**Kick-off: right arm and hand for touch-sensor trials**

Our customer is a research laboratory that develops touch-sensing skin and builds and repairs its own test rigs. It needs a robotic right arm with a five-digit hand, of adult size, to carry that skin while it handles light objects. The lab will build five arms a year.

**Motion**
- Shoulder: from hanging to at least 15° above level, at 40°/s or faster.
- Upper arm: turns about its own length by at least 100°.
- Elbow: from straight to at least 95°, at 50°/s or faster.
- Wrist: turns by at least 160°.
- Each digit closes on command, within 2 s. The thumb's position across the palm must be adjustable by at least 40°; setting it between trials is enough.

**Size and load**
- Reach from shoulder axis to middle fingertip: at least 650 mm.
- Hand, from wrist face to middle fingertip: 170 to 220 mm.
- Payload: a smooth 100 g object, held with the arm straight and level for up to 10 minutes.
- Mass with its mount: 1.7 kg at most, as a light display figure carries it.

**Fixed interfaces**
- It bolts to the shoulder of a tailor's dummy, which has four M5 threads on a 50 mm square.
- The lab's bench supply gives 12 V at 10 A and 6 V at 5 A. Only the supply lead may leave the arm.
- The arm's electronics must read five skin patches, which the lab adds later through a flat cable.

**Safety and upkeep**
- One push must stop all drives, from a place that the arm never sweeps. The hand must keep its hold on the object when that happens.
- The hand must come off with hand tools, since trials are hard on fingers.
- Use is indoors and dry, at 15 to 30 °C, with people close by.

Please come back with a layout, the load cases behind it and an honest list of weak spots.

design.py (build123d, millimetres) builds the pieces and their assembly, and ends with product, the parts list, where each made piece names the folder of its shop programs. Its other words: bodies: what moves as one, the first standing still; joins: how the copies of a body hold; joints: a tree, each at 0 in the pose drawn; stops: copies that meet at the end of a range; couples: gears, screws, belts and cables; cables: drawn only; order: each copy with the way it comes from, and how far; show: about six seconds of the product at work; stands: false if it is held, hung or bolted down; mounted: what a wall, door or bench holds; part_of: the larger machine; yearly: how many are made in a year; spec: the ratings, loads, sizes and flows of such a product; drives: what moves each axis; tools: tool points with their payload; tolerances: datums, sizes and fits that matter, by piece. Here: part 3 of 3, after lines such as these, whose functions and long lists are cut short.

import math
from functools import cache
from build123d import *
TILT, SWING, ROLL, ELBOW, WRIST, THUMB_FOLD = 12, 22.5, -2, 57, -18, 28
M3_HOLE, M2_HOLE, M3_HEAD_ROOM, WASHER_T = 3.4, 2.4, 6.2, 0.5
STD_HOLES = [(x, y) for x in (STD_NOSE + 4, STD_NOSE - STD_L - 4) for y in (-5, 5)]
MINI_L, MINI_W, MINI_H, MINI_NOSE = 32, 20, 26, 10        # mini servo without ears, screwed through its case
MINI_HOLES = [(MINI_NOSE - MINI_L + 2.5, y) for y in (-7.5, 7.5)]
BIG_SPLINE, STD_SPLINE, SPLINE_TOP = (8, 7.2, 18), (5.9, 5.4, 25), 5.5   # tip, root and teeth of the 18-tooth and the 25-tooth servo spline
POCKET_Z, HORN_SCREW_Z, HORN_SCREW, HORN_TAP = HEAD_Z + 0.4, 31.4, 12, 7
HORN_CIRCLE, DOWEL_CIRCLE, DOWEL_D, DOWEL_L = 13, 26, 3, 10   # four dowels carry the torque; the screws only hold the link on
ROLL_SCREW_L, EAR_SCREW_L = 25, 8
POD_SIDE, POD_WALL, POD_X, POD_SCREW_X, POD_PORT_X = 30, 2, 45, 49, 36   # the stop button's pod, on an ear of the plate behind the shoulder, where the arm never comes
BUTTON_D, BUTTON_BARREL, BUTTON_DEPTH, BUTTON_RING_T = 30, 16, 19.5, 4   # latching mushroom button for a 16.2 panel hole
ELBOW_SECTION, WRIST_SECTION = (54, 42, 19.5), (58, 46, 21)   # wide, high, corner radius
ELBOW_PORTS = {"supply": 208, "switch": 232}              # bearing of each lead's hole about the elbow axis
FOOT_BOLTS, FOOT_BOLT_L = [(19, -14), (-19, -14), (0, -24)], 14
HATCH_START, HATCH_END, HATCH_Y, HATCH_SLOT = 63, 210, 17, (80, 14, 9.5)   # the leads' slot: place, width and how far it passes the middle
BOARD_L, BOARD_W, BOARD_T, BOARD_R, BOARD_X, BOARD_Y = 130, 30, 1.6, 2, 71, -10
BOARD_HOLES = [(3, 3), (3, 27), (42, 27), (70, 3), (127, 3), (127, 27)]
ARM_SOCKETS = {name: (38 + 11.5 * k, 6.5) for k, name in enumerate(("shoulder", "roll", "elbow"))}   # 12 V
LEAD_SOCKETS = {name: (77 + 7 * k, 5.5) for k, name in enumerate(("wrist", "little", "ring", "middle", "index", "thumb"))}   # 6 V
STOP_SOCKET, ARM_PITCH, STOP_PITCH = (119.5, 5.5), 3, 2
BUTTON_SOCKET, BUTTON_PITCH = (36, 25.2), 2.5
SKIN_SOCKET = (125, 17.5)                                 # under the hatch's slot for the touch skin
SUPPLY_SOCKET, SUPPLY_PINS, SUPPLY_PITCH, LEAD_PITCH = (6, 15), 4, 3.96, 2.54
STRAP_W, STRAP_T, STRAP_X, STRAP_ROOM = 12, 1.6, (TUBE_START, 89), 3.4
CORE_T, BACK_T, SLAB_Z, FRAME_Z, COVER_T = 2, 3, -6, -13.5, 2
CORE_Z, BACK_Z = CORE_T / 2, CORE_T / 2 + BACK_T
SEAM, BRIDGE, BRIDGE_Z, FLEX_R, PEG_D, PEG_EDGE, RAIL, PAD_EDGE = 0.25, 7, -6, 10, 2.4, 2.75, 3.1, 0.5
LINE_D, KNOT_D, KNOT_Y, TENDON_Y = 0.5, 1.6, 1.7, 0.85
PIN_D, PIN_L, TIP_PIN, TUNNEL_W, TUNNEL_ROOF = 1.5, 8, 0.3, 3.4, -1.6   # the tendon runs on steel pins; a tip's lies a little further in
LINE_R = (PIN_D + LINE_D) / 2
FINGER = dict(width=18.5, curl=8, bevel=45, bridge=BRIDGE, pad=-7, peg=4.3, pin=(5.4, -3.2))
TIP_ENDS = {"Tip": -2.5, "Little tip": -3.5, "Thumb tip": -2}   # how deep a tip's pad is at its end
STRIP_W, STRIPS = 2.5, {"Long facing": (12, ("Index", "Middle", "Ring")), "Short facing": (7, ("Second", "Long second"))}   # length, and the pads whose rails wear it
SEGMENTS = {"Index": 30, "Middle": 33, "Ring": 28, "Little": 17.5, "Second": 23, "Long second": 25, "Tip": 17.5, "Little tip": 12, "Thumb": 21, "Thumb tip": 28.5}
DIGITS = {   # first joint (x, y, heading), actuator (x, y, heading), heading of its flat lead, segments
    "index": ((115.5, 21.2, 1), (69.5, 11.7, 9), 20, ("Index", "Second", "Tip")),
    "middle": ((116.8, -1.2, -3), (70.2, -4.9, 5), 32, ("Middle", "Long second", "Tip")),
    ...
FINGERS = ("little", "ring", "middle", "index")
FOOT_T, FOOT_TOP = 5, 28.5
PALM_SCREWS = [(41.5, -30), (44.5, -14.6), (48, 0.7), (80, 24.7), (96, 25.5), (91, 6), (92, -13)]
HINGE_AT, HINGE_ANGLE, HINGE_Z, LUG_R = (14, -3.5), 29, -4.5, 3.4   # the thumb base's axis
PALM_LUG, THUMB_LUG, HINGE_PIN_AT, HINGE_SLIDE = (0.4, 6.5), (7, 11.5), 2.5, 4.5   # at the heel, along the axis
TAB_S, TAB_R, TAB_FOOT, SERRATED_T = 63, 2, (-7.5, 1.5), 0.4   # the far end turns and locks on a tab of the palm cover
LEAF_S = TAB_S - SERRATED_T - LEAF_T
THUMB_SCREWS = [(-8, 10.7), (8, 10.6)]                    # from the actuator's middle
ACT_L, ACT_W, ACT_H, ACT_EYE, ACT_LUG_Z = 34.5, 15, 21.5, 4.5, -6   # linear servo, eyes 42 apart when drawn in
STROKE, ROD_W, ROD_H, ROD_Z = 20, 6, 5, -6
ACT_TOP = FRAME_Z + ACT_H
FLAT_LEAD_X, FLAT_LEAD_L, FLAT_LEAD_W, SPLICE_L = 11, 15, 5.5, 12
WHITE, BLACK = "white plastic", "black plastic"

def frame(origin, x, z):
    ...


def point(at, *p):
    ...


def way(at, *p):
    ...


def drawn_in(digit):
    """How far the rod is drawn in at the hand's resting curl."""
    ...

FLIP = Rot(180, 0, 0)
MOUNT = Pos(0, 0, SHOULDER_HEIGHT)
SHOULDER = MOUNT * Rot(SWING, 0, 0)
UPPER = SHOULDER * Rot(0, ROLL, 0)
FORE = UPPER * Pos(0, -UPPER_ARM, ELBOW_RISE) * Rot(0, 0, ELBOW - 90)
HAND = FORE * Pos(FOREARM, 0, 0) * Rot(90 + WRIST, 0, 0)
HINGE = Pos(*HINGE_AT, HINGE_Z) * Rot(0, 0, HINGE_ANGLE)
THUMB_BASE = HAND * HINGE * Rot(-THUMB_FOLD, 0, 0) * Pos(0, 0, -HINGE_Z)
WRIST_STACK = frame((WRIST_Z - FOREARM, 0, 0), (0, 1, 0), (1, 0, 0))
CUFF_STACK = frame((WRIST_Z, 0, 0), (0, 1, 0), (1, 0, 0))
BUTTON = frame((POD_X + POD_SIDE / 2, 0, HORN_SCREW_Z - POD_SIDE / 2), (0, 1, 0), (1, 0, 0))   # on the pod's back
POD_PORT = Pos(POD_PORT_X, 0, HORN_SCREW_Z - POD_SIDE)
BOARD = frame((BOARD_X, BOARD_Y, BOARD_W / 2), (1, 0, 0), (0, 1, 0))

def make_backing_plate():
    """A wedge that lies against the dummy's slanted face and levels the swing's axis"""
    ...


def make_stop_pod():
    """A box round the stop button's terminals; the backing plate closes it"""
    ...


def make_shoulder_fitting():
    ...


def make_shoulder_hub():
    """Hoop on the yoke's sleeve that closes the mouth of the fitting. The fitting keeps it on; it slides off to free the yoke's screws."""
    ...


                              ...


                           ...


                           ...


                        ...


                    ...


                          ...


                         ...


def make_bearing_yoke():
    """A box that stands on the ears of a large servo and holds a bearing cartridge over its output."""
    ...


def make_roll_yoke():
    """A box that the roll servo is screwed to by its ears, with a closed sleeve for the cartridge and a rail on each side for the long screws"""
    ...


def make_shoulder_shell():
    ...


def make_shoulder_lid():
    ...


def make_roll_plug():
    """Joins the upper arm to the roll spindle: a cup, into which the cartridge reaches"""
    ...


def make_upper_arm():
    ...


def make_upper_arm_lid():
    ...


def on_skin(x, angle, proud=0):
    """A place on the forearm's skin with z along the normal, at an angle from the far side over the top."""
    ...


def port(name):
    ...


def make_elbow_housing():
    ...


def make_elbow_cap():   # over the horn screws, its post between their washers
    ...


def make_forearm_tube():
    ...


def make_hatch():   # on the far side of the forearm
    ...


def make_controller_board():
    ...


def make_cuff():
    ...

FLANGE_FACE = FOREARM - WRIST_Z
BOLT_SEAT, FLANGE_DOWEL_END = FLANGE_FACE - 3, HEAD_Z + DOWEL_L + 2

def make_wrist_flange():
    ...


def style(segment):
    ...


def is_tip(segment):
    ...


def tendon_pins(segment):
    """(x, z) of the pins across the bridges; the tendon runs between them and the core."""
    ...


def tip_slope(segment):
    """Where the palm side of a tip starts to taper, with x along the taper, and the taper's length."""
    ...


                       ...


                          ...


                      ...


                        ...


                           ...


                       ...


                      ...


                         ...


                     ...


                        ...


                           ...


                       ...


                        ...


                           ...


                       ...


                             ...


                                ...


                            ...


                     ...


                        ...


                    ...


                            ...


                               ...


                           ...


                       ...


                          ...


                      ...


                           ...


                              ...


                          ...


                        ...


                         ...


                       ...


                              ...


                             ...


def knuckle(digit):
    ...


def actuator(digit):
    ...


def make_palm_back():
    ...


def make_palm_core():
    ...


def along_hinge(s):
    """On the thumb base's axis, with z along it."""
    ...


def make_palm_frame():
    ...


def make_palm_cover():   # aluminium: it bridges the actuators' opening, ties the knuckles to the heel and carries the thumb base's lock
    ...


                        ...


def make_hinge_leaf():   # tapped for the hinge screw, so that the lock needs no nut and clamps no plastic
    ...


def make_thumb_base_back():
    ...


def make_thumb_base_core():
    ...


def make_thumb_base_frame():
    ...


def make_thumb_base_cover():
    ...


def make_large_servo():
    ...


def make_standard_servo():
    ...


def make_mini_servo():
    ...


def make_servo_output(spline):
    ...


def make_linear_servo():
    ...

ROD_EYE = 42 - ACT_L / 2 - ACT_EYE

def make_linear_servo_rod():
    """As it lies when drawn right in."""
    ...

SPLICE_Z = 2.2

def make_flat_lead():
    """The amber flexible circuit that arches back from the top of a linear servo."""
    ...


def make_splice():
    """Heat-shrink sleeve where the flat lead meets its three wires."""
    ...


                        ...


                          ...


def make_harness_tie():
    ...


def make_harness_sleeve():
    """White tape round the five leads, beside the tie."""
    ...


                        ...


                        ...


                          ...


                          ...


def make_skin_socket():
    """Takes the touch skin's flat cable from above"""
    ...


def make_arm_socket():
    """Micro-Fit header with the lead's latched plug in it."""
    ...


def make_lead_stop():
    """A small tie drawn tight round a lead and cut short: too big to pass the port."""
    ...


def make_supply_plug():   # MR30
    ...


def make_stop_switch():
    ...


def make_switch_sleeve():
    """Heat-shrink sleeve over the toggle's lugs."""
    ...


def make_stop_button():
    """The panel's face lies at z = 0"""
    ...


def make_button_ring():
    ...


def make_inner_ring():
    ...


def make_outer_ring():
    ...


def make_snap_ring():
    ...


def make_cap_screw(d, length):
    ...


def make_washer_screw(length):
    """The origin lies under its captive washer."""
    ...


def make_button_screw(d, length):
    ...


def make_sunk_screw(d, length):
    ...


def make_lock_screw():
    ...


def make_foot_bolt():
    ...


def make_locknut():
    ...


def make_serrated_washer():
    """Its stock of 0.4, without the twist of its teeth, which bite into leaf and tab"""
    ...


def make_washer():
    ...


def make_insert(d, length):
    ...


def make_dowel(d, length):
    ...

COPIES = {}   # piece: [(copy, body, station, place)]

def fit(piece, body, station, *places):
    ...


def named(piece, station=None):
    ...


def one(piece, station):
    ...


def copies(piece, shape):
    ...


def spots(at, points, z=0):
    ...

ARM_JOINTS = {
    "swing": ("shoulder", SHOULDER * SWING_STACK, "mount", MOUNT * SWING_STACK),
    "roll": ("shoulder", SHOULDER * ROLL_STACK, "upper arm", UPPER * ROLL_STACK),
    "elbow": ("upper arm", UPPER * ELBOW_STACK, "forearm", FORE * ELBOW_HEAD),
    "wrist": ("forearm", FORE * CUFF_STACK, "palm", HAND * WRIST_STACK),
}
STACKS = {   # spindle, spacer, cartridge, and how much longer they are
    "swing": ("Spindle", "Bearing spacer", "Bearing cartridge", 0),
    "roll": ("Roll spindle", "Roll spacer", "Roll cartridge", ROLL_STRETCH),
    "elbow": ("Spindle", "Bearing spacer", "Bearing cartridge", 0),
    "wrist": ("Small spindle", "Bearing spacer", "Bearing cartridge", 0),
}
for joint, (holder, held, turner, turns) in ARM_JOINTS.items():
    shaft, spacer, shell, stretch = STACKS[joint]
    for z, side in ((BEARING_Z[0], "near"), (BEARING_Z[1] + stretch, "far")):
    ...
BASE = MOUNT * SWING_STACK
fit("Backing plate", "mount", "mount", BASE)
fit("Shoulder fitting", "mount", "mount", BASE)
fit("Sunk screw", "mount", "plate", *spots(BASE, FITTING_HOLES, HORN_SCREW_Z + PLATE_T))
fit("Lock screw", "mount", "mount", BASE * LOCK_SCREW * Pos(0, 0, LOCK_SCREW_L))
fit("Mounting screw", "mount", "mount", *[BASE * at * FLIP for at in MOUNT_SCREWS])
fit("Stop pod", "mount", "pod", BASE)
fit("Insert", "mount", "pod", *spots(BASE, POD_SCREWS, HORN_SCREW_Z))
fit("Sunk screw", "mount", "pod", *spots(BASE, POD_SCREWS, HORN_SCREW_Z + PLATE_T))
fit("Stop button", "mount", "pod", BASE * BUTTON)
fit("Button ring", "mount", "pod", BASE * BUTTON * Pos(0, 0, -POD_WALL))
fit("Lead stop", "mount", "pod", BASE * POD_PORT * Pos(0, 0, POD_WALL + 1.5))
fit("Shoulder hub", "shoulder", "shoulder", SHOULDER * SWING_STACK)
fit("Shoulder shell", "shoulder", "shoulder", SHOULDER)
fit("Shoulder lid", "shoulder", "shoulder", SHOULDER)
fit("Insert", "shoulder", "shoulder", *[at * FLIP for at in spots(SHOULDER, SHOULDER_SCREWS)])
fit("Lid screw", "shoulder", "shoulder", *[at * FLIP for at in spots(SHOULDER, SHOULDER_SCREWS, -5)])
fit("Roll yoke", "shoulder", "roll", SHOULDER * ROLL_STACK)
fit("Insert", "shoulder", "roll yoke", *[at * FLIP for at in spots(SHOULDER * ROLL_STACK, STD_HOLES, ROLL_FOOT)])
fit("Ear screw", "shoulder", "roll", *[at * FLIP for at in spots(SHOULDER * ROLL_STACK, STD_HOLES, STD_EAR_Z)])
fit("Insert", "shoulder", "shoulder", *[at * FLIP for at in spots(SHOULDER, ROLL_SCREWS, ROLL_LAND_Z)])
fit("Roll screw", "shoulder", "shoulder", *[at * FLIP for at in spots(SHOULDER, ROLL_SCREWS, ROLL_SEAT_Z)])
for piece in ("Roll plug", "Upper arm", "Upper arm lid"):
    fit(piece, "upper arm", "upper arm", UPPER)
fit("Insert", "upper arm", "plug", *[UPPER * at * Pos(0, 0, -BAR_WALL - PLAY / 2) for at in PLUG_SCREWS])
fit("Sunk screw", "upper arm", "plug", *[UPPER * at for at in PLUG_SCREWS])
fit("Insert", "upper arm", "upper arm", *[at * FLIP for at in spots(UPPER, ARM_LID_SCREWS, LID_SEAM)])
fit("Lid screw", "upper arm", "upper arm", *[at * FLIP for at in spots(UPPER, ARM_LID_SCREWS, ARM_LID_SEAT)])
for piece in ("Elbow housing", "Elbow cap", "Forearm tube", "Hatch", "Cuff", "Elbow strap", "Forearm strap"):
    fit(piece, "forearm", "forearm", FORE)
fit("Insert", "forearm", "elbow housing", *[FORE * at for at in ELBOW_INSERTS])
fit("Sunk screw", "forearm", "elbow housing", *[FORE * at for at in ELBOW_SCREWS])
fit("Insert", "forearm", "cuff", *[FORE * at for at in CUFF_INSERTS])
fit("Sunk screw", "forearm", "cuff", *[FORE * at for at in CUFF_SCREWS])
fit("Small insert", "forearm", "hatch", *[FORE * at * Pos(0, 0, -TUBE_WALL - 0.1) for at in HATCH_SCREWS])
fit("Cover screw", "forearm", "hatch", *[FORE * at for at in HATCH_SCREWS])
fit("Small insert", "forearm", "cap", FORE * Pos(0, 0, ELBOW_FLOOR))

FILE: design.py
fit("Cap screw", "forearm", "cap", FORE * Pos(0, 0, ELBOW_SECTION[1] / 2))
fit("Lead stop", "forearm", "elbow housing", *[FORE * port(name) * Pos(0, 0, -5.5) for name in ELBOW_PORTS])
fit("Controller board", "forearm", "board", FORE * BOARD)
fit("Small insert", "forearm", "board", *spots(FORE * BOARD, BOARD_HOLES))
fit("Board screw", "forearm", "board", *spots(FORE * BOARD, BOARD_HOLES, BOARD_T))
fit("Arm socket", "forearm", "board", *spots(FORE * BOARD, ARM_SOCKETS.values(), BOARD_T))
fit("Lead socket", "forearm", "board", *spots(FORE * BOARD, LEAD_SOCKETS.values(), BOARD_T))
fit("Stop socket", "forearm", "board", FORE * BOARD * Pos(*STOP_SOCKET, BOARD_T))
fit("Button socket", "forearm", "board", FORE * BOARD * Pos(*BUTTON_SOCKET, BOARD_T))
fit("Skin socket", "forearm", "board", FORE * BOARD * Pos(*SKIN_SOCKET, BOARD_T))
fit("Supply socket", "forearm", "board", FORE * BOARD * Pos(*SUPPLY_SOCKET, BOARD_T))
TIE = frame((250, -36, -44), (-0.2, 0, -0.9), (-0.9, 0.45, 0.2))
SWITCH = frame((-41, -46, -40), (0.45, -0.8, 0), (-0.8, -0.45, -0.25))
PLUG = frame((-76, -60, -47), (0.5, -0.8, 0), (-0.8, -0.5, -0.42))
# these hang on their leads and swing freely; they are counted with the forearm
fit("Harness tie", "forearm", "forearm", FORE * TIE)
fit("Harness sleeve", "forearm", "forearm", FORE * TIE)
fit("Stop switch", "forearm", "forearm", FORE * SWITCH)
fit("Switch sleeve", "forearm", "forearm", FORE * SWITCH)
fit("Supply plug", "forearm", "forearm", FORE * PLUG)

fit("Small insert", "forearm", "wrist servo", *[at * FLIP for at in spots(FORE * CUFF_STACK, MINI_HOLES)])
fit("Servo screw", "forearm", "wrist", *[at * FLIP for at in spots(FORE * CUFF_STACK, MINI_HOLES, -MINI_H)])
fit("Wrist flange", "palm", "wrist", HAND * WRIST_STACK)
fit("Foot bolt", "palm", "wrist", *[HAND * WRIST_STACK * Pos(x, y, BOLT_SEAT) * Rot(0, 0, math.degrees(math.atan2(y, x)) + 90) * FLIP for x, y in FOOT_BOLTS])
fit("Washer", "palm", "wrist", *spots(HAND * WRIST_STACK, FOOT_BOLTS, FLANGE_FACE + FOOT_T))
fit("Locknut", "palm", "wrist", *spots(HAND * WRIST_STACK, FOOT_BOLTS, FLANGE_FACE + FOOT_T + WASHER_T))

for body, at, screws in (("palm", HAND, spots(HAND, PALM_SCREWS)), ("thumb base", THUMB_BASE, spots(THUMB_BASE * actuator("thumb"), THUMB_SCREWS))):
    for layer in ("back", "core", "frame", "cover"):
        fit(f"{body.capitalize()} {layer}", body, body, at)
    fit("Small insert", body, body, *[p * Pos(0, 0, FRAME_Z) * FLIP for p in screws])
    fit("Cover screw", body, body, *[p * Pos(0, 0, FRAME_Z - COVER_T) * FLIP for p in screws])
fit("Palm facing", "palm", "palm", HAND * Pos(0, 0, FRAME_Z - COVER_T))
fit("Hinge pin", "palm", "hinge", HAND * HINGE * along_hinge(HINGE_PIN_AT))
fit("Hinge leaf", "thumb base", "hinge", THUMB_BASE * frame((LEAF_S, 0, HINGE_Z), (0, 1, 0), (1, 0, 0)))
fit("Serrated washer", "palm", "hinge", HAND * HINGE * along_hinge(TAB_S - SERRATED_T))
fit("Washer", "palm", "hinge", HAND * HINGE * along_hinge(TAB_S + COVER_T))
fit("Hinge screw", "thumb base", "hinge", HAND * HINGE * along_hinge(TAB_S + COVER_T + WASHER_T))

CHAINS = {}   # digit: [(body, segment, place)] from its first joint to its tip

FACINGS = {**{segment: name for name, (_, segments) in STRIPS.items() for segment in segments}, **{segment: f"{segment} facing" for segment in TIP_ENDS}}
ROOTS = {digit: ("thumb base", THUMB_BASE) if digit == "thumb" else ("palm", HAND) for digit in DIGITS}
for digit, (_, _, lead_heading, segments) in DIGITS.items():
    root, base = ROOTS[digit]
    at, case = base * knuckle(digit), base * actuator(digit)
    for k, segment in enumerate(segments):
        at, body = at * Rot(0, style(segment)["curl"], 0), f"{digit} {k + 1}"
        CHAINS.setdefault(digit, []).append((body, segment, at))
        for layer in ("back", "flexure", "pad"):
            fit(f"{segment} {layer}", body, body, at)
        fit("Tendon pin", body, body, *[at * frame((x, -PIN_L / 2, z), (0, 0, 1), (0, 1, 0)) for x, z in tendon_pins(segment)])
        if is_tip(segment):
            fit(FACINGS[segment], body, body, at * tip_slope(segment)[0])
        elif segment in FACINGS:
            fit(FACINGS[segment], body, body, *spots(at, [(SEGMENTS[segment] / 2, side * (FINGER["width"] - RAIL - PAD_EDGE) / 2) for side in (-1, 1)], FINGER["pad"]))
        at = at * Pos(SEGMENTS[segment], 0, 0)
    eye, lead = case * Pos(-ACT_L / 2 - ACT_EYE, 0, 0), case * Pos(FLAT_LEAD_X, 0, ACT_TOP) * Rot(0, 0, lead_heading - DIGITS[digit][1][2])
    fit("Linear servo", root, digit, case)
    fit("Linear servo rod", f"{digit} rod", digit, case * Pos(STROKE - drawn_in(digit), 0, 0))
    fit("Flat lead", root, digit, lead)
    fit("Splice", root, digit, lead)
    fit("Short insert", root, root, eye * Pos(0, 0, ACT_LUG_Z) * FLIP)
    fit("Button screw", root, digit, eye * Pos(0, 0, ACT_LUG_Z - 3) * FLIP)


def place_of(piece, station):
    return next(at for _, _, where, at in COPIES[piece] if where == station)


# ================================================================ leads and tendons
# Supply, from a bench unit with current limits, by one twisted lead of three thin-wall 18 AWG wires; its ground, 13.4 A at most, takes the socket's two middle pins:
#   12 V, 10 A (yellow) through transistor Q1 to the Micro-Fit sockets: swing servo 4 A, roll servo 2 A, elbow servo 2.5 A (all at stall)
#   6 V, 5 A (red)      through transistor Q2 to the KK sockets: wrist servo 2 A, five linear servos 0.55 A each (all at stall)
#   3.3 V logic, from the controller module's own regulator, which the 12 V supply feeds ahead of its transistor
# The unit's limits guard lead and copper. Against a stronger source each rail has a slow fuse in a clip, above the sum of its stall currents: 10 A for 8.5 A, and 7 A for 4.75 A.
# Each lead has a resettable fuse that trips under its servo's stall current, even with the winding warm: swing 3 A, roll 1.5 A, elbow 2 A, wrist 1.5 A, digits 0.4 A.
# Before that, the controller ends a blocked move: it reads the angles of swing, roll and elbow, and the currents of wrist and digits by the monitors U2 and U3.
# No plug fits a socket of another voltage, and the two stop plugs fit no other socket.
# Each servo has its own driver and potentiometer inside, and takes ground, supply and a 1 to 2 ms pulse from the pulse driver U1, by the lead from its socket.
# The potentiometers come back to analogue inputs: the elbow's by the blue wire, those of swing and roll by a thin wire in the core of their leads
# The latching stop button on the mount (black pair), the toggle at the elbow (pink pair) and transistor Q3 lie in series and hold the gates of Q1 and Q2 low.
# Any of them cuts both drive rails, blanks the pulses and leaves the logic running; the watchdog U4 opens Q3 within 0.3 s if the controller hangs.
# Q3 then stays out until a command arms it, and the controller starts from the angles that it reads. The button is struck from behind the shoulder, clear of the sinking arm.
# No joint has a brake: at a stop the arm sinks against its gear trains, and the lead screws keep the hand shut, so a digit's pulses end after each move.
# Commands and readings go by the controller module's radio. A flat-cable socket under a slot in the hatch takes five patches of touch skin, which this build doesn't wear.
# The wires of supply, switch and button pass their ports before their plugs' housings go on.
RIBBON, TWISTED = ("#b0182c plastic", WHITE, BLACK), ("#e8c21a plastic", "#c8281e plastic", BLACK)


def through(body, at, *points):
    return [(body, point(at, *p)) for p in points]


def lead(colours, d, route, pitch=0, core=0):
    """Wires side by side along a smooth way through (body, point) pairs; with a pitch they are twisted, round a thinner one if core gives its diameter."""
    points = [p for _, p in route]
    heads = [((p - a).normalized() if p != a else Vector()) + ((b - p).normalized() if p != b else Vector()) for a, p, b in zip(points[:1] + points, points, points[1:] + points[-1:])]
    heads, stations = [h.normalized() for h in heads], []
    for (body, a), (next_body, b), ha, hb in zip(route, route[1:], heads, heads[1:]):
        span = (b - a).length
        steps = max(round(3 * span / pitch), 1) if pitch and body == next_body else 1
        for t in (k / steps for k in range(steps)):
            at = a * ((1 + 2 * t) * (1 - t) ** 2) + ha * (span * t * (1 - t) ** 2) + b * (t * t * (3 - 2 * t)) + hb * (span * t * t * (t - 1))
            ahead = (b - a) * (6 * t * (1 - t)) + ha * (span * (1 - t) * (1 - 3 * t)) + hb * (span * t * (3 * t - 2))
            stations.append((body, at, ahead.normalized(), span / steps if body == next_body else 0))
    stations.append((*route[-1], heads[-1], 0))
    wires, side, turn, radius = [[] for _ in colours], Vector(0.1, 0.2, 1), 0, (d + core) / 2 if core else 0.58 * d * (len(colours) > 1)
    for k, (body, at, ahead, step) in enumerate(stations):
        side = (side - ahead * side.dot(ahead)).normalized()
        twist = 2 * math.pi / pitch if pitch and step and k and stations[k - 1][3] else 0
        for n, wire in enumerate(wires):
            out = side * math.cos(a := turn + 2 * math.pi * n / len(colours)) + ahead.cross(side) * math.sin(a)
            wire.append([body, at + out * radius, (ahead + ahead.cross(out) * (radius * twist)).normalized()])
        turn += 2 * math.pi * step / pitch if pitch else 0
    return [{"d": d, "finish": colour, "through": wire} for colour, wire in zip(colours, wires)] + (lead((BLACK,), core, route) if core else [])


SOCKET_TOPS = {"stop": (STOP_SOCKET, 8), "button": (BUTTON_SOCKET, 10), **{name: (at, 17) for name, at in ARM_SOCKETS.items()}, **{name: (at, 15) for name, at in LEAD_SOCKETS.items()}}


def to_socket(name, side=-1):
    (x, y), top = SOCKET_TOPS[name]
    clear = max(top, 15)
    return through("forearm", FORE * BOARD * Pos(x, y, BOARD_T), (11 * side, 1.5, clear + 8.5), (2.5 * side, 0, clear + 6), (0.3, 0, clear + 1.5), (0.3, 0, top - 0.1))


def under_strap(angle, *xs):
    return [("forearm", point(FORE * on_skin(x, angle, STRAP_ROOM / 2))) for x in xs]


def tendons(digit):
    """A braided line of 400 N, hitched by its middle in the rod's eye; its two ends go once round the tip's pin and are knotted on the tip's back."""
    chain, drawn = CHAINS[digit], place_of("Linear servo rod", digit)
    tip, segment, end = chain[-1]
    (pin_x, pin_z), = tendon_pins(segment)
    for side in (-1, 1):
        line = [[f"{digit} rod", point(drawn, ROD_EYE + x, side * y, ROD_Z + z), way(drawn, *ahead)]
                for x, y, z, ahead in ((1.1, 0.3, -ROD_H / 2, (0, 0, 1)), (1.1, 0.3, 1.2, (0, 0, 1)), (2.6, 0.6, ROD_H / 2 + 0.3, (1, 0, 0)))]
        line += [[body, point(at, x, side * TENDON_Y, z + LINE_R), way(at, 1, 0, 0)] for body, segment, at in chain for x, z in tendon_pins(segment)]
        line += [[tip, point(end, pin_x + x * LINE_R, side * y, pin_z + z * LINE_R), way(end, z, 0, -x)] for x, y, z in ((1, 1, 0), (0, 1.2, -1), (-1, 1.4, 0))]
        line += [[tip, point(end, pin_x - LINE_R, side * KNOT_Y, BACK_Z), way(end, 0, 0, 1)]]
        yield {"d": LINE_D, "finish": "#e6dccb plastic", "through": line}


HAND_LOOPS = {
    "thumb": [(12, 3, 15), (4, -15, 27), (-10, -37, 22), (-25, -51, 14)],
    "index": [(33, -10, 14), (16, -19, 17), (5, -34, 18), (-6, -47, 16), (-19, -55, 12)],
    "middle": [(49, -28, 15.5), (25, -40, 12), (0, -58, 10), (-16, -62, 8)],
    "ring": [(30, -30, 16), (12, -44, 15), (-8, -57, 12), (-25, -59, 8)],
    "little": [(30, -55, 11), (12, -70, 9), (-4, -78, 7), (-23, -70, 5)],
}
CABLES = [line for digit in DIGITS for line in tendons(digit)]
for k, ((digit, loop), angle) in enumerate(zip(HAND_LOOPS.items(), (13, 4, 0, -4, -13))):
    z, tied = on_skin(HATCH_SLOT[0], angle, STRAP_ROOM / 2).position.Z, FORE * TIE * Rot(0, 0, 72 * k)
    CABLES += lead(RIBBON, 1.2, [
        *through(ROOTS[digit][0], place_of("Splice", digit), (-FLAT_LEAD_L - SPLICE_L + 0.1, 0, SPLICE_Z), (-FLAT_LEAD_L - SPLICE_L - 3, 0, SPLICE_Z)),
        *through("palm", HAND, *loop[:-1]), *through("forearm", HAND, loop[-1]), *through("forearm", tied, (2.9, 0, -4), (2.9, 0, 13)),
        *through("forearm", FORE, (208, -12 - z / 2, -39 + z / 2), (173, 12 - z / 2, -36 + z / 2), (140, 30, -17 + z)), *under_strap(angle, 108, 98, 89),
        *through("forearm", FORE, (83, 27.5, z), (80.5, 23, z), (84, 18.5, z), (94, 17, z)), *to_socket(digit)])

ARM_RUNS = {
    "shoulder": [*through("shoulder", SHOULDER, (-7, 16.9, 0), (-6.5, 20, 0.6), (-3.5, 26, 4.5), (6, 33, 7), (22, 32, 10), (32, 24, 19), (35.5, 8, 20), (36, -20, 19.5), (40, -52, 21), (43, -73, 12.5), (36, -122, -6)),
                 *through("upper arm", UPPER, (36, -195, -20), (38, -208, 0))],
    "roll": [*through("shoulder", SHOULDER, (11.9, -104, 0), (14.5, -103.5, 0.5), (17.3, -98, 3), (11, -90, 6), (-4, -78, 7), (-14, -55, 6), (-16.5, -33, 5), (-19, -26, 5), (-24, -23.5, 5), (-29.5, -27, 4),
                      (-33, -42, 0), (-35, -62, -5), (-33, -84, -30), (-17, -104, -62), (4, -136, -67)),
             *through("upper arm", UPPER, (24, -186, -35), (35, -210, -6))],
    "elbow": through("upper arm", UPPER, (0, -266.9, -27), (1, -270, -27.3), (7, -274, -28.5), (16, -275, -31), (25, -272, -33), (30, -262, -18), (33, -250, -2)),
}
for (name, run), angle in zip(ARM_RUNS.items(), (4, 0, -4)):
    z = on_skin(HATCH_SLOT[0], angle, STRAP_ROOM / 2).position.Z
    CABLES += lead(TWISTED, 1.3, [*run, *through("forearm", FORE, (8, 34, z - 6)), *under_strap(angle, 25, 43, 69),
                                  *through("forearm", FORE, (75.5, 27.5, z), (77, 21, z), (80.5, 15, z), (90, 13.5, z)), *to_socket(name)], 15, 0 if name == "elbow" else 0.5)
CABLES += lead(TWISTED, 1.2, [*through("forearm", FORE * CUFF_STACK, (MINI_NOSE + 1.9, 0, 3 - MINI_H), (MINI_NOSE + 4.5, 0.5, 2 - MINI_H), (MINI_NOSE + 6, 3, -4 - MINI_H)),
                              *through("forearm", FORE, (205, 15, 5), (175, 16, 4)), *to_socket("wrist", 1)])
CABLES += lead(TWISTED, 1.6, [*through("forearm", FORE * PLUG, (0, 0, 0.1), (0, 0, -8)), *through("forearm", FORE, (-49, -42, -28), (-35, -25, -7)), *through("forearm", FORE * port("supply"), (0, 0, 3), (0, 0, -7)),
                              *through("forearm", FORE, (-10, -13.5, 6.5), (0, -16.5, 7), (14, -15, 6.5), (36, -8, 5), (56, 2, 6), (68, 12, 5)),
                              *through("forearm", FORE * BOARD * Pos(*SUPPLY_SOCKET, BOARD_T), (-2, 0, 21.5), (0.3, 0, 18), (0.3, 0, 15.9))], 18)
SWITCH_WAY = [*through("forearm", FORE * port("switch"), (0, 0, 3), (0, 0, -7)), *through("forearm", FORE, (-4, -17, 9.5), (14, -15, 10), (27, -10, 9.5), (42, -6.5, 10), (62, 6, 11.5), (84, 11, 12), (110, 13, 13.5), (160, 13, 13.5)), *to_socket("stop")]
CABLES += lead(("#d9506e plastic",) * 2, 1.2, [*through("forearm", FORE * SWITCH, (0, 0, -17.9), (0, 0, -23)), *through("forearm", FORE, (-21, -31, -22), (-20, -27, -4)), *SWITCH_WAY])
BUTTON_Z = on_skin(HATCH_SLOT[0], -11, STRAP_ROOM / 2).position.Z   # the button's pair has a slack loop behind the shoulder, then follows the swing servo's lead
CABLES += lead((BLACK,) * 2, 1, [*through("mount", BASE * BUTTON, (0, 0, 0.1 - BUTTON_DEPTH)), *through("mount", BASE * POD_PORT, (0.8, 0, 11), (0, 0, 6), (0, 0, -3)),
                                 *through("mount", MOUNT, (28, 44, -4), (14, 54, -2), (7, 50, 8)),
                                 *through("shoulder", SHOULDER, (17, 36, 9), (28, 25, 17.5), (32, 8, 19), (32.5, -20, 19), (35.5, -54, 19.5), (38, -72, 13), (32.5, -122, -6)),
                                 *through("upper arm", UPPER, (32.5, -195, -20), (34.5, -208, 0)), *through("forearm", FORE, (8, 34, BUTTON_Z - 6)), *under_strap(-11, 25, 43, 69),
                                 *through("forearm", FORE, (75.5, 27, BUTTON_Z), (77, 21, BUTTON_Z), (80.5, 16.5, -8), (87, 15.5, -10.5)), *to_socket("button")])
CABLES += lead(("#3f7fc4 plastic",), 1, [*through("upper arm", UPPER, (-2, -266.9, -27), (-4, -270, -27), (-12, -270, -26), (-26, -268, -23), (-41, -264, -15), (-45, -258, 2)),
                                         *through("forearm", FORE, (-24, -24, -8)), *SWITCH_WAY])


# ================================================================ order of assembly
def put(piece, station=None, side=(0, 0, 1), travel=40, together=()):
    """A step for each copy, which comes from that side of its own frame."""
    return [{"put": [copy, *[one(other, where) for other in together]], "from": way(at, *side), "travel": travel} for copy, _, where, at in COPIES[piece] if station in (None, where)]


def group(name, *steps):
    return [{"group": name, "steps": sum(steps, [])}]


def bring(name, at, side, travel):
    return [{"put": [f"@{name}"], "from": way(at, *side), "travel": travel}]


def lay(how, *pieces, station=None):
    return [{"put": [copy], "in_place": how} for piece in pieces for copy in named(piece, station)]


UP, DOWN = (0, 0, 1), (0, 0, -1)


def cartridge(joint):
    """Each bearing is pressed on by its inner ring while its outer ring slides, so no press force passes through the balls."""
    far, near = (put("Outer ring", f"{joint} {end}", DOWN, together=["Inner ring"]) for end in ("far", "near"))
    shaft, spacer, shell, _ = STACKS[joint]
    return group(f"{joint} cartridge", put(shaft, joint), put("Dowel", joint), far, put(spacer, joint, DOWN), put(shell, joint, DOWN), near, lay("opened", "Snap ring", station=joint))


def pad_group(body, segment):
    return group(f"{body} pad", put(f"{segment} pad", body), put("Tendon pin", body, (1, 0, 0), 10), put(FACINGS[segment], body, DOWN, 10) if segment in FACINGS else [])


def digit_steps(digit):
    chain, steps = CHAINS[digit], []
    for k, (body, segment, at) in enumerate(chain):
        steps += pad_group(body, segment) + bring(f"{body} pad", at, DOWN, 6)
        steps += put(f"{chain[k + 1][1]} flexure", chain[k + 1][0]) if k + 1 < len(chain) else []
        steps += put(f"{segment} back", body)
    return steps


def hand_steps(body, digits):
    name = body.capitalize()
    steps = put(f"{name} frame") + put("Short insert", body) + put("Small insert", body) + put(f"{name} core")
    steps += sum((put(f"{CHAINS[d][0][1]} flexure", f"{d} 1") for d in digits), []) + put(f"{name} back")
    for digit in digits:
        steps += digit_steps(digit) + put("Linear servo", digit, DOWN, together=["Linear servo rod"]) + put("Button screw", digit)
        steps += put("Flat lead", digit) + put("Splice", digit, (-1, 0, 0), 5)
    return steps


def cover_steps(body):
    return put(f"{body.capitalize()} cover", side=DOWN) + put("Cover screw", body)


def foot_steps(piece, travel):
    """The thumb base leaves little room beyond the foot bolts, so their washers and nuts come in from the palm's side."""
    return [{"put": [copy], "path": [way(at, 0, 0, travel), way(at, 0, -40, 0)]} for copy, _, where, at in COPIES[piece] if where == "wrist"]


def yoke_steps(joint):
    held = ARM_JOINTS[joint][1]
    return cartridge(joint) + group(f"{joint} yoke", put("Bearing yoke", joint), bring(f"{joint} cartridge", held, UP, 30)) + bring(f"{joint} yoke", held, UP, 40) + put("Yoke screw", joint)


ORDER = (
    group("thumb", hand_steps("thumb base", ["thumb"]), put("Hinge leaf", side=(-1, 0, 0), travel=25), cover_steps("thumb base"))
    + group("hand", hand_steps("palm", FINGERS),
            [{"put": [copy], "path": [way(HAND * HINGE, HINGE_SLIDE - 0.4, 0, 0), way(HAND * HINGE, 0, 12, 0), way(HAND, 0, 0, 50)]} for copy in ("Hinge pin-1", "@thumb")],
            cover_steps("palm"), put("Palm facing", side=DOWN), put("Serrated washer", side=(-1, 0, 0), travel=20), put("Washer", "hinge", travel=20), put("Hinge screw", travel=20))
    + group("flange", put("Wrist flange"), put("Foot bolt"))
    + cartridge("wrist")
    + group("wrist", put("Cuff"), put("Insert", "cuff"), put("Small insert", "wrist servo"), bring("wrist cartridge", FORE, (1, 0, 0), 30), bring("flange", HAND, (1, 0, 0), 30),
            put("Washer screw", "wrist"), put("Wrist servo", side=DOWN, together=["Wrist servo output"]), put("Servo screw"))
    + group("board", put("Controller board"), put("Supply socket"), put("Arm socket"), put("Lead socket"), put("Stop socket"), put("Button socket"), put("Skin socket"))
    + group("elbow housing", put("Elbow housing"), put("Insert", "elbow housing"), put("Small insert", "cap"), lay("tied", "Lead stop", station="elbow housing"))
    + group("forearm", put("Forearm tube"), put("Small insert", "board", travel=60), put("Small insert", "hatch"), bring("board", FORE, (0, 1, 0), 60), put("Board screw", travel=60),
            bring("wrist", FORE, (1, 0, 0), 70), put("Sunk screw", "cuff"), bring("elbow housing", FORE, (-1, 0, 0), 45), put("Sunk screw", "elbow housing"))
    + cartridge("roll")
    + group("roll yoke", put("Roll yoke"), put("Insert", "roll yoke"), bring("roll cartridge", SHOULDER, (0, -1, 0), 30))
    + group("roll drive", put("Roll plug"), put("Insert", "plug"), bring("roll yoke", SHOULDER, (0, 1, 0), 30), put("Washer screw", "roll", travel=60),
            put("Roll servo", side=DOWN, together=["Roll servo output"]),   # its screws come in from the ends, under the lead's grommet
            [{"put": [copy], "path": [way(at, 0, 0, 12), way(at, math.copysign(20, x), 0, 0)]} for (copy, *_, at), (x, _) in zip(COPIES["Ear screw"], STD_HOLES)])
    + group("stop pod", put("Stop pod"), put("Insert", "pod"), put("Stop button"),
            [{"put": ["Button ring-1"], "path": [way(BASE, 2 - BUTTON_DEPTH - 1.5, 0, 0), way(BASE, 0, 0, POD_SIDE)]}], lay("tied", "Lead stop", station="pod"))
    + group("upper arm", put("Upper arm"), put("Insert", "upper arm"))
    + group("shoulder lid", put("Shoulder lid"), put("Insert", "shoulder lid"))
    # both shoulder servos are laid in the open shell, and their leads in its notches, before the lid goes on
    + put("Shoulder shell") + put("Insert", "shoulder") + bring("roll drive", SHOULDER, DOWN, 60) + put("Swing servo", side=(0, -1, 0), travel=60, together=["Swing servo output"])
    + bring("shoulder lid", SHOULDER, DOWN, 40) + put("Lid screw", "shoulder") + put("Roll screw")
    + yoke_steps("swing") + put("Shoulder hub") + put("Shoulder fitting") + put("Horn screw", "swing") + put("Lock screw") + put("Backing plate") + put("Sunk screw", "plate")
    + bring("stop pod", BASE, (1, 0, 0), 40) + put("Sunk screw", "pod")
    + bring("upper arm", UPPER, (0, -1, 0), 40) + put("Sunk screw", "plug") + put("Elbow servo", travel=70, together=["Elbow servo output"]) + yoke_steps("elbow")
    + put("Upper arm lid", side=DOWN) + put("Lid screw", "upper arm")
    + bring("forearm", FORE, UP, 40) + put("Washer screw", "elbow", travel=60) + put("Elbow cap") + put("Cap screw")
    + bring("hand", HAND, (1, 0, 0), 30) + foot_steps("Washer", 6.2) + foot_steps("Locknut", 5.7) + put("Hatch", side=(0, 1, 0)) + put("Cover screw", "hatch")
    + lay("wound", "Elbow strap", "Forearm strap", "Harness sleeve") + lay("tied", "Harness tie") + put("Stop switch") + put("Switch sleeve", side=DOWN, travel=8)
    + put("Supply plug") + put("Mounting screw", travel=16)
)

if __name__ == "__main__":
    assembly = Compound(children=[
        *copies("Outer ring", make_outer_ring()),  # Outer ring
        *copies("Inner ring", make_inner_ring()),  # Inner ring
        *copies("Spindle", make_spindle()),  # Spindle
        *copies("Small spindle", make_small_spindle()),  # Small spindle
        *copies("Bearing spacer", make_bearing_spacer()),  # Bearing spacer
        *copies("Roll spindle", make_roll_spindle()),  # Roll spindle
        *copies("Roll spacer", make_roll_spacer()),  # Roll spacer
        *copies("Roll cartridge", make_roll_cartridge()),  # Roll cartridge
        *copies("Roll yoke", make_roll_yoke()),  # Roll yoke
        *copies("Roll screw", make_washer_screw(ROLL_SCREW_L)),  # Roll screw
        *copies("Ear screw", make_washer_screw(EAR_SCREW_L)),  # Ear screw
        *copies("Snap ring", make_snap_ring()),  # Snap ring
        *copies("Dowel", make_dowel(DOWEL_D, DOWEL_L)),  # Dowel
        *copies("Bearing cartridge", make_bearing_cartridge()),  # Bearing cartridge
        *copies("Washer screw", make_washer_screw(HORN_SCREW)),  # Washer screw
        *copies("Horn screw", make_cap_screw(3, HORN_SCREW)),  # Horn screw
        *copies("Swing servo", make_large_servo()),  # Swing servo
        *copies("Swing servo output", make_servo_output(BIG_SPLINE)),  # Swing servo output
        *copies("Bearing yoke", make_bearing_yoke()),  # Bearing yoke
        *copies("Yoke screw", make_cap_screw(3, 20)),  # Yoke screw
        *copies("Insert", make_insert(3, 5)),  # Insert
        *copies("Roll servo", make_standard_servo()),  # Roll servo
        *copies("Roll servo output", make_servo_output(STD_SPLINE)),  # Roll servo output
        *copies("Elbow servo", make_large_servo()),  # Elbow servo
        *copies("Elbow servo output", make_servo_output(BIG_SPLINE)),  # Elbow servo output
        *copies("Backing plate", make_backing_plate()),  # Backing plate
        *copies("Shoulder fitting", make_shoulder_fitting()),  # Shoulder fitting
        *copies("Sunk screw", make_sunk_screw(3, 8)),  # Sunk screw
        *copies("Mounting screw", make_button_screw(5, 12)),  # Mounting screw
        *copies("Lock screw", make_lock_screw()),  # Lock screw
        *copies("Stop pod", make_stop_pod()),  # Stop pod
        *copies("Stop button", make_stop_button()),  # Stop button
        *copies("Button ring", make_button_ring()),  # Button ring
        *copies("Shoulder hub", make_shoulder_hub()),  # Shoulder hub
        *copies("Shoulder shell", make_shoulder_shell()),  # Shoulder shell
        *copies("Shoulder lid", make_shoulder_lid()),  # Shoulder lid
        *copies("Lid screw", make_cap_screw(3, 10)),  # Lid screw
        *copies("Roll plug", make_roll_plug()),  # Roll plug
        *copies("Upper arm", make_upper_arm()),  # Upper arm
        *copies("Upper arm lid", make_upper_arm_lid()),  # Upper arm lid
        *copies("Elbow housing", make_elbow_housing()),  # Elbow housing
        *copies("Elbow cap", make_elbow_cap()),  # Elbow cap
        *copies("Forearm tube", make_forearm_tube()),  # Forearm tube
        *copies("Hatch", make_hatch()),  # Hatch
        *copies("Cuff", make_cuff()),  # Cuff
        *copies("Elbow strap", make_elbow_strap()),  # Elbow strap
        *copies("Forearm strap", make_forearm_strap()),  # Forearm strap
        *copies("Small insert", make_insert(2, 4)),  # Small insert
        *copies("Cover screw", make_sunk_screw(2, 6)),  # Cover screw
        *copies("Cap screw", make_sunk_screw(2, 20)),  # Cap screw
        *copies("Lead stop", make_lead_stop()),  # Lead stop
        *copies("Controller board", make_controller_board()),  # Controller board
        *copies("Board screw", make_cap_screw(2, 6)),  # Board screw
        *copies("Arm socket", make_arm_socket()),  # Arm socket
        *copies("Lead socket", make_lead_socket()),  # Lead socket
        *copies("Stop socket", make_stop_socket()),  # Stop socket
        *copies("Button socket", make_button_socket()),  # Button socket
        *copies("Skin socket", make_skin_socket()),  # Skin socket
        *copies("Supply socket", make_supply_socket()),  # Supply socket
        *copies("Harness tie", make_harness_tie()),  # Harness tie
        *copies("Harness sleeve", make_harness_sleeve()),  # Harness sleeve
        *copies("Stop switch", make_stop_switch()),  # Stop switch
        *copies("Switch sleeve", make_switch_sleeve()),  # Switch sleeve
        *copies("Supply plug", make_supply_plug()),  # Supply plug
        *copies("Wrist servo", make_mini_servo()),  # Wrist servo
        *copies("Servo screw", make_cap_screw(2, 30)),  # Servo screw
        *copies("Wrist servo output", make_servo_output(STD_SPLINE)),  # Wrist servo output
        *copies("Washer", make_washer()),  # Washer
        *copies("Button screw", make_button_screw(2.5, 6)),  # Button screw
        *copies("Wrist flange", make_wrist_flange()),  # Wrist flange
        *copies("Foot bolt", make_foot_bolt()),  # Foot bolt
        *copies("Palm back", make_palm_back()),  # Palm back
        *copies("Palm core", make_palm_core()),  # Palm core
        *copies("Palm frame", make_palm_frame()),  # Palm frame
        *copies("Palm cover", make_palm_cover()),  # Palm cover
        *copies("Palm facing", make_palm_facing()),  # Palm facing
        *copies("Thumb base back", make_thumb_base_back()),  # Thumb base back
        *copies("Thumb base core", make_thumb_base_core()),  # Thumb base core
        *copies("Thumb base frame", make_thumb_base_frame()),  # Thumb base frame
        *copies("Thumb base cover", make_thumb_base_cover()),  # Thumb base cover
        *copies("Hinge pin", make_dowel(3, 8)),  # Hinge pin
        *copies("Locknut", make_locknut()),  # Locknut
        *copies("Serrated washer", make_serrated_washer()),  # Serrated washer
        *copies("Hinge leaf", make_hinge_leaf()),  # Hinge leaf
        *copies("Hinge screw", make_cap_screw(3, 8)),  # Hinge screw
        *copies("Index back", make_index_back()),  # Index back
        *copies("Index flexure", make_index_flexure()),  # Index flexure
        *copies("Index pad", make_index_pad()),  # Index pad
        *copies("Second back", make_second_back()),  # Second back
        *copies("Second flexure", make_second_flexure()),  # Second flexure
        *copies("Second pad", make_second_pad()),  # Second pad
        *copies("Tip back", make_tip_back()),  # Tip back
        *copies("Tip flexure", make_tip_flexure()),  # Tip flexure
        *copies("Tip pad", make_tip_pad()),  # Tip pad
        *copies("Linear servo", make_linear_servo()),  # Linear servo
        *copies("Linear servo rod", make_linear_servo_rod()),  # Linear servo rod
        *copies("Flat lead", make_flat_lead()),  # Flat lead

        *copies("Splice", make_splice()),  # Splice
        *copies("Short insert", make_insert(2.5, 4)),  # Short insert
        *copies("Middle back", make_middle_back()),  # Middle back
        *copies("Middle flexure", make_middle_flexure()),  # Middle flexure
        *copies("Middle pad", make_middle_pad()),  # Middle pad
        *copies("Long second back", make_long_second_back()),  # Long second back
        *copies("Long second flexure", make_long_second_flexure()),  # Long second flexure
        *copies("Long second pad", make_long_second_pad()),  # Long second pad
        *copies("Ring back", make_ring_back()),  # Ring back
        *copies("Ring flexure", make_ring_flexure()),  # Ring flexure
        *copies("Ring pad", make_ring_pad()),  # Ring pad
        *copies("Little back", make_little_back()),  # Little back
        *copies("Little flexure", make_little_flexure()),  # Little flexure
        *copies("Little pad", make_little_pad()),  # Little pad
        *copies("Little tip back", make_little_tip_back()),  # Little tip back
        *copies("Little tip flexure", make_little_tip_flexure()),  # Little tip flexure
        *copies("Little tip pad", make_little_tip_pad()),  # Little tip pad
        *copies("Thumb back", make_thumb_back()),  # Thumb back
        *copies("Thumb flexure", make_thumb_flexure()),  # Thumb flexure
        *copies("Thumb pad", make_thumb_pad()),  # Thumb pad
        *copies("Thumb tip back", make_thumb_tip_back()),  # Thumb tip back
        *copies("Thumb tip flexure", make_thumb_tip_flexure()),  # Thumb tip flexure
        *copies("Thumb tip pad", make_thumb_tip_pad()),  # Thumb tip pad
        *copies("Tendon pin", make_dowel(PIN_D, PIN_L)),  # Tendon pin
        *copies("Long facing", make_long_facing()),  # Long facing
        *copies("Short facing", make_short_facing()),  # Short facing
        *copies("Tip facing", make_tip_facing()),  # Tip facing
        *copies("Little tip facing", make_little_tip_facing()),  # Little tip facing
        *copies("Thumb tip facing", make_thumb_tip_facing()),  # Thumb tip facing
    ])

# ================================================================ the product
def made(piece, material="ABS", finish=WHITE):
    return {piece: {"folder": piece.lower().replace(" ", "_"), "material": material, "finish": finish}}


def unit(fixed, moving, name, grams, moving_grams, finish="steel"):
    return {fixed: {"bought": name, "finish": BLACK, "grams": grams}, moving: {"bought": name, "finish": finish, "grams": moving_grams}}


def washer_screw(length, grams):
    return {"bought": f"socket screw M3 x {length} with captive washer and nylon patch", "finish": "steel", "material": "steel", "grams": grams,
            "threads": [{"male": True, "d": 3, "pitch": 0.5, "from": [0, 0, 0], "to": [0, 0, WASHER_T - length]}]}


LINEAR = "linear servo PQ12-63-6-R, 20 mm stroke, 45 N, 6 V 0.55 A"
PIECES = {
    **made("Backing plate", "aluminium 6061-T6", "aluminium"),
    **made("Shoulder fitting", "aluminium 6061-T6", "black anodised"),
    **{k: v for piece in ("Spindle", "Small spindle", "Roll spindle", "Bearing spacer", "Roll spacer", "Bearing cartridge", "Roll cartridge")
       for k, v in made(piece, "aluminium 6061-T6", "aluminium").items()},
    **made("Palm cover", "aluminium 5052-H32", "white paint"),
    **made("Hinge leaf", "stainless steel 304", "stainless steel"),
    **made("Bearing yoke", finish=BLACK),
    **made("Roll yoke"),
    **made("Stop pod", finish="yellow plastic"),
    **made("Controller board", "FR4", "green"),
    **{k: v for piece in ("Shoulder hub", "Shoulder shell", "Shoulder lid", "Roll plug", "Upper arm", "Upper arm lid", "Elbow housing", "Elbow cap", "Forearm tube", "Hatch", "Cuff", "Wrist flange",
                          "Palm back", "Palm frame", "Thumb base back", "Thumb base frame", "Thumb base cover",
                          *[f"{segment} {layer}" for segment in SEGMENTS for layer in ("back", "pad")]) for k, v in made(piece).items()},
    # cores and flexures are polyurethane rubber (TPU) sheet of 92 Shore A, listed under its family
    **{k: v for piece in ("Palm core", "Thumb base core", *[f"{segment} flexure" for segment in SEGMENTS]) for k, v in made(piece, "rubber", "black rubber").items()},
    **{k: v for piece in ("Palm facing", *dict.fromkeys(FACINGS.values())) for k, v in made(piece, "rubber NR", "white rubber").items()},
    **unit("Swing servo", "Swing servo output", "large servo 65 x 30 x 48 with 18-tooth spline and feedback wire, 165 kg cm, 65 deg/s without load, 12 V 4 A", 158, 4),
    **unit("Roll servo", "Roll servo output", "standard servo 40 x 20 x 38 with 25-tooth spline and feedback wire, 68 kg cm, 12 V 2 A", 63, 2),
    **unit("Elbow servo", "Elbow servo output", "large servo 65 x 30 x 48 with 18-tooth spline and feedback wire, 90 kg cm, 70 deg/s without load, 12 V 2.5 A", 148, 4),
    **unit("Wrist servo", "Wrist servo output", "mini servo 32 x 20 x 26 with 25-tooth spline, 15 kg cm, 6 V 2 A", 28, 2),
    **unit("Linear servo", "Linear servo rod", LINEAR, 17, 2, "aluminium"),
    "Flat lead": {"bought": "polyimide flat lead of the PQ12", "finish": "#e08a12 plastic", "material": "PET", "grams": 0.1, "flexible": True},
    "Splice": {"bought": "adhesive-lined heat-shrink sleeve 4.8 mm", "finish": "black rubber", "material": "rubber", "grams": 0.2},
    "Outer ring": {"bought": "ball bearing 6803-2RS, 17 x 26 x 5", "finish": "steel", "material": "steel", "grams": 4.7},
    "Inner ring": {"bought": "ball bearing 6803-2RS, 17 x 26 x 5", "finish": "steel", "material": "steel", "grams": 2.8},
    "Snap ring": {"bought": "snap ring SW 17 for shafts, 1.2 thick", "finish": "blackened steel", "material": "spring steel", "grams": 0.9},
    "Arm socket": {"bought": "Micro-Fit 3.0 latched header with plug, 2 x 2 pins, 8 A", "finish": BLACK, "material": "PA6", "grams": 1.4},
    "Lead socket": {"bought": "KK 254 keyed header with plug, 3 pins, 4 A", "finish": "ivory plastic", "material": "PA6", "grams": 0.6},
    "Stop socket": {"bought": "PH keyed header with plug, 3 pins, 2 A", "finish": "ivory plastic", "material": "PA6", "grams": 0.3},
    "Button socket": {"bought": "XH keyed header with plug, 2 pins, 3 A", "finish": "ivory plastic", "material": "PA6", "grams": 0.4},
    "Skin socket": {"bought": "upright flat-cable socket, 8 pins at 1 mm", "finish": "ivory plastic", "material": "PA6", "grams": 0.4},
    "Supply socket": {"bought": "VH keyed header with plug, 4 pins, 10 A each", "finish": "ivory plastic", "material": "PA6", "grams": 2},
    "Supply plug": {"bought": "MR30 keyed supply plug, 3 pins, 15 A", "finish": "yellow plastic", "material": "PA6", "grams": 2},
    "Stop switch": {"bought": "SWITCH toggle", "finish": BLACK, "grams": 4},
    "Switch sleeve": {"bought": "adhesive-lined heat-shrink sleeve 9.5 mm", "finish": "#a9b81e rubber", "material": "rubber", "grams": 0.2},
    "Stop button": {"bought": "emergency stop switch for a 16 mm hole, 30 mm mushroom, latching, turn to reset, 1 NC contact, 30 V 2 A", "finish": "red plastic", "material": "PA6", "grams": 13,
                    "threads": [{"male": True, "d": BUTTON_BARREL, "pitch": 1, "from": [0, 0, 0], "to": [0, 0, -8]}]},
    "Button ring": {"bought": "locking ring M16 x 1", "finish": BLACK, "material": "PA6", "grams": 0.5,
                    "threads": [{"male": False, "d": BUTTON_BARREL, "pitch": 1, "from": [0, 0, 0], "to": [0, 0, -BUTTON_RING_T]}]},
    "Elbow strap": {"bought": "hook-and-loop strap 12 x 190", "finish": "black fabric", "material": "fabric", "grams": 1.5},
    "Forearm strap": {"bought": "hook-and-loop strap 12 x 200", "finish": "black fabric", "material": "fabric", "grams": 1.5},
    "Harness tie": {"bought": "cable tie 4.6 mm", "finish": BLACK, "material": "PA6", "grams": 0.4},
    "Harness sleeve": {"bought": "white PVC tape 9 mm", "finish": WHITE, "material": "PVC", "grams": 0.1},
    "Lead stop": {"bought": "cable tie 2.5 mm", "finish": BLACK, "material": "PA6", "grams": 0.1},
    "Washer screw": washer_screw(HORN_SCREW, 1.2),
    "Ear screw": washer_screw(EAR_SCREW_L, 1),
    "Roll screw": washer_screw(ROLL_SCREW_L, 1.9),
    "Serrated washer": {"bought": "serrated lock washer DIN 6798 A 3.2", "finish": "steel", "material": "spring steel", "grams": 0.06},
    "Cap screw": {"bought": "ISO10642 M2x20"},
    "Horn screw": {"bought": "ISO4762 M3x12"},   # set with thread-locker, as are the screws of the backing plate
    "Lock screw": {"bought": "ISO7045 M3x12", "finish": "brass"},
    "Yoke screw": {"bought": "ISO4762 M3x20"},
    "Lid screw": {"bought": "ISO4762 M3x10"},
    "Board screw": {"bought": "ISO4762 M2x6"},
    "Sunk screw": {"bought": "ISO10642 M3x8"},
    "Cover screw": {"bought": "ISO10642 M2x6"},
    "Button screw": {"bought": "ISO7380 M2.5x6"},
    "Hinge screw": {"bought": "ISO4762 M3x8"},
    "Mounting screw": {"bought": "ISO7380 M5x12", "hosted": True},
    "Servo screw": {"bought": "ISO4762 M2x30"},
    "Foot bolt": {"bought": "ISO4017 M3x14", "finish": "brass"},   # yellow zinc, like their nuts and washers
    "Locknut": {"bought": "ISO10511 M3", "finish": "brass"},
    "Washer": {"bought": "ISO7089 M3", "finish": "brass"},
    "Dowel": {"bought": "ISO2338 3x10"},
    "Tendon pin": {"bought": "ISO2338 1.5x8"},
    "Hinge pin": {"bought": "ISO2338 3x8"},
    "Insert": {"bought": "INSERT M3x5"},
    "Short insert": {"bought": "INSERT M2.5x4"},
    "Small insert": {"bought": "INSERT M2x4"},
}

BODIES = {"mount": []}
for rows in COPIES.values():
    for copy, body, *_ in rows:
        BODIES.setdefault(body, []).append(copy)

INSERT_HOSTS = {"shoulder": "Shoulder shell-1", "shoulder lid": "Shoulder lid-1", "plug": "Roll plug-1", "upper arm": "Upper arm-1", "elbow housing": "Elbow housing-1", "cap": "Elbow housing-1",
                "cuff": "Cuff-1", "wrist servo": "Cuff-1", "hatch": "Forearm tube-1", "board": "Forearm tube-1", "palm": "Palm frame-1", "thumb base": "Thumb base frame-1",
                "roll yoke": "Roll yoke-1", "pod": "Stop pod-1"}
# the inserts are knurled and melted in with a hot tip, not pressed
JOINS = [[copy, host, "press"] for station, host in INSERT_HOSTS.items() for piece in ("Insert", "Short insert", "Small insert") for copy in named(piece, station)]
for (joint, (shaft, _, shell, _)), seat in zip(STACKS.items(), ("Bearing yoke-1", "Roll yoke-1", "Bearing yoke-2", "Cuff-1")):
    JOINS += [[copy, one(shaft, joint), "press"] for copy in (one("Inner ring", f"{joint} near"), one("Inner ring", f"{joint} far"), *named("Dowel", joint))]
    JOINS += [[one("Outer ring", f"{joint} {end}"), one(shell, joint), "glue"] for end in ("near", "far")]   # medium strength, so that they don't creep in the aluminium
    JOINS += [[one(shell, joint), seat, "glue"]]   # epoxy
JOINS += [["Hinge pin-1", "Palm frame-1", "glue"], ["Hinge leaf-1", "Thumb base frame-1", "glue"], ["Palm facing-1", "Palm cover-1", "glue"], ["Switch sleeve-1", "Stop switch-1", "glue"]]
JOINS += [["Elbow strap-1", "Forearm tube-1", "tie"], ["Forearm strap-1", "Forearm tube-1", "tie"]]   # each closes on its own hooks and loops
JOINS += [[copy, "Controller board-1", "solder"] for piece in ("Supply socket", "Arm socket", "Lead socket", "Stop socket", "Button socket", "Skin socket") for copy in named(piece)]
JOINS += [[f"{part} back-1", f"{part} {layer}-1", "glue"] for part in ("Palm", "Thumb base") for layer in ("core", "frame")]
JOINS += [[f"{part} core-1", f"{part} frame-1", "glue"] for part in ("Palm", "Thumb base")]   # a core is cemented on both faces, so that its back does not hang on the pegs alone


def hinge(name, on, moves, at, axis, span, **more):
    return {"name": name, "type": "hinge", "on": on, "moves": moves, "at": at.position, "axis": way(at, *axis), **({"range": span} if span else {}), **more}


JOINTS = [
    hinge("shoulder swing", "mount", "shoulder", SHOULDER, (-1, 0, 0), [SWING - 90, SWING + 30]),
    hinge("arm roll", "shoulder", "upper arm", UPPER, (0, -1, 0), [-30, 90]),
    hinge("elbow", "upper arm", "forearm", FORE, UP, [-ELBOW, 110 - ELBOW]),
    hinge("wrist roll", "forearm", "palm", HAND, (1, 0, 0), [-90, 90]),
    # set by hand with the hinge screw slackened; drawn up with 0.9 N m it presses leaf, washer and tab with 1500 N, and holds 1.1 N m, three times the thumb's grip
    hinge("thumb base", "palm", "thumb base", HAND * HINGE, (-1, 0, 0), [0, 50], holds_by=["Serrated washer-1", "Hinge leaf-1"]),
]
COUPLES = []
DRIVES = [   # rated is a third of the stall torque; held level with its payload, the arm asks 27% of stall at most
    {"joint": "shoulder swing", "by": ["Swing servo-1", "Swing servo output-1"], "rated": 5.4, "peak": 16.2, "speed": 65, "brake": False},
    {"joint": "arm roll", "by": ["Roll servo-1", "Roll servo output-1"], "rated": 2.2, "peak": 6.6, "speed": 60, "brake": False},
    {"joint": "elbow", "by": ["Elbow servo-1", "Elbow servo output-1"], "rated": 2.9, "peak": 8.7, "speed": 70, "brake": False},
    {"joint": "wrist roll", "by": ["Wrist servo-1", "Wrist servo output-1"], "rated": 0.49, "peak": 1.47, "speed": 315, "brake": False},
]
for digit, chain in CHAINS.items():
    before, rest = ROOTS[digit][0], drawn_in(digit)
    case = place_of("Linear servo", digit)
    # the whole stroke is listed: the joints take up 18.4 mm of line (18 in the thumb), and the rest covers its stretch; a tip may land on the palm before the end
    JOINTS.append({"name": digit, "type": "slide", "on": before, "moves": f"{digit} rod", "at": point(case, ACT_L / 2, 0, ROD_Z), "axis": way(case, -1, 0, 0), "range": [-rest, STROKE - rest]})
    DRIVES.append({"joint": digit, "by": [one("Linear servo", digit), one("Linear servo rod", digit)], "rated": 30, "peak": 45, "speed": 15})
    # the flat lead comes as a part of its actuator, and the sleeve is shrunk on its own adhesive
    JOINS += [[one("Flat lead", digit), one("Linear servo", digit), "solder"], [one("Splice", digit), one("Flat lead", digit), "glue"]]
    for (body, segment, at), joint, travel in zip(chain, *((("knuckle", "tip joint"), (100, 100)) if digit == "thumb" else (("knuckle", "middle joint", "tip joint"), (90, 90, 80)))):
        flexure, own, ratio = one(f"{segment} flexure", body), one(f"{segment} back", body), travel / STROKE
        JOINTS.append(hinge(f"{digit} {joint}", before, body, at, (0, 1, 0), [-rest * ratio, travel - rest * ratio], flexes=flexure))
        # one tendon closes all of a digit's joints and the flexures open them; the fixed shares are those of a free digit, which wraps round what it meets
        COUPLES.append({"follows": f"{digit} {joint}", "drive": digit, "ratio": ratio, "cable": True})
        # a pad is glued to its back's pegs with gap-filling two-part acrylic, as the frames are; the flexure between them is held by these pegs alone
        JOINS += [[copy, one(f"{segment} pad", body), "glue"] for copy in (own, *named("Tendon pin", body), *(named(FACINGS[segment], body) if segment in FACINGS else []))]
        before = body


def hand(closed, thumb):
    return {**dict.fromkeys(FINGERS, closed), "thumb": thumb}


product = {
    "name": "Printed robot arm with five-digit tendon hand",
    "yearly": 5,
    "pieces": PIECES,
    "bodies": BODIES,
    "joins": JOINS,
    "joints": JOINTS,
    "couples": COUPLES,
    "drives": DRIVES,
    "stops": [{"joint": "thumb base", "at": 0, "between": ["Thumb base back-1", "Palm back-1"]}],
    "tools": [{"on": "Palm cover-1", "at": point(HAND, 100, -10, -35), "payload_kg": 0.1}],
    # each of these prints has its dowel holes reamed through its own spindle, and the two stay a pair
    "tolerances": {"together": [["Roll spindle", "Roll plug"], ["Spindle", "Elbow housing"], ["Small spindle", "Wrist flange"]]},
    "cables": CABLES,
    "order": ORDER,
    "show": [
        {"move": {"shoulder swing": 12, "arm roll": 25, "elbow": -40, "wrist roll": -20}, "seconds": 1.2},
        {"move": hand(12, 9), "seconds": 1},
        {"move": {"shoulder swing": 35, "arm roll": 70, "elbow": 20, "wrist roll": 75}, "seconds": 1.5},
        {"move": {**hand(0, 0), "wrist roll": -40}, "seconds": 1},
        {"move": {"shoulder swing": 0, "arm roll": 0, "elbow": 0, "wrist roll": 0}, "seconds": 1.5},
    ],
    "stands": False,
    "mounted": ["Backing plate-1"],
    "part_of": "tailor's dummy",
    "spec": {"grams": 1530, "volts": 12},   # the arm's rail; wrist and hand have a second one of 6 V
}
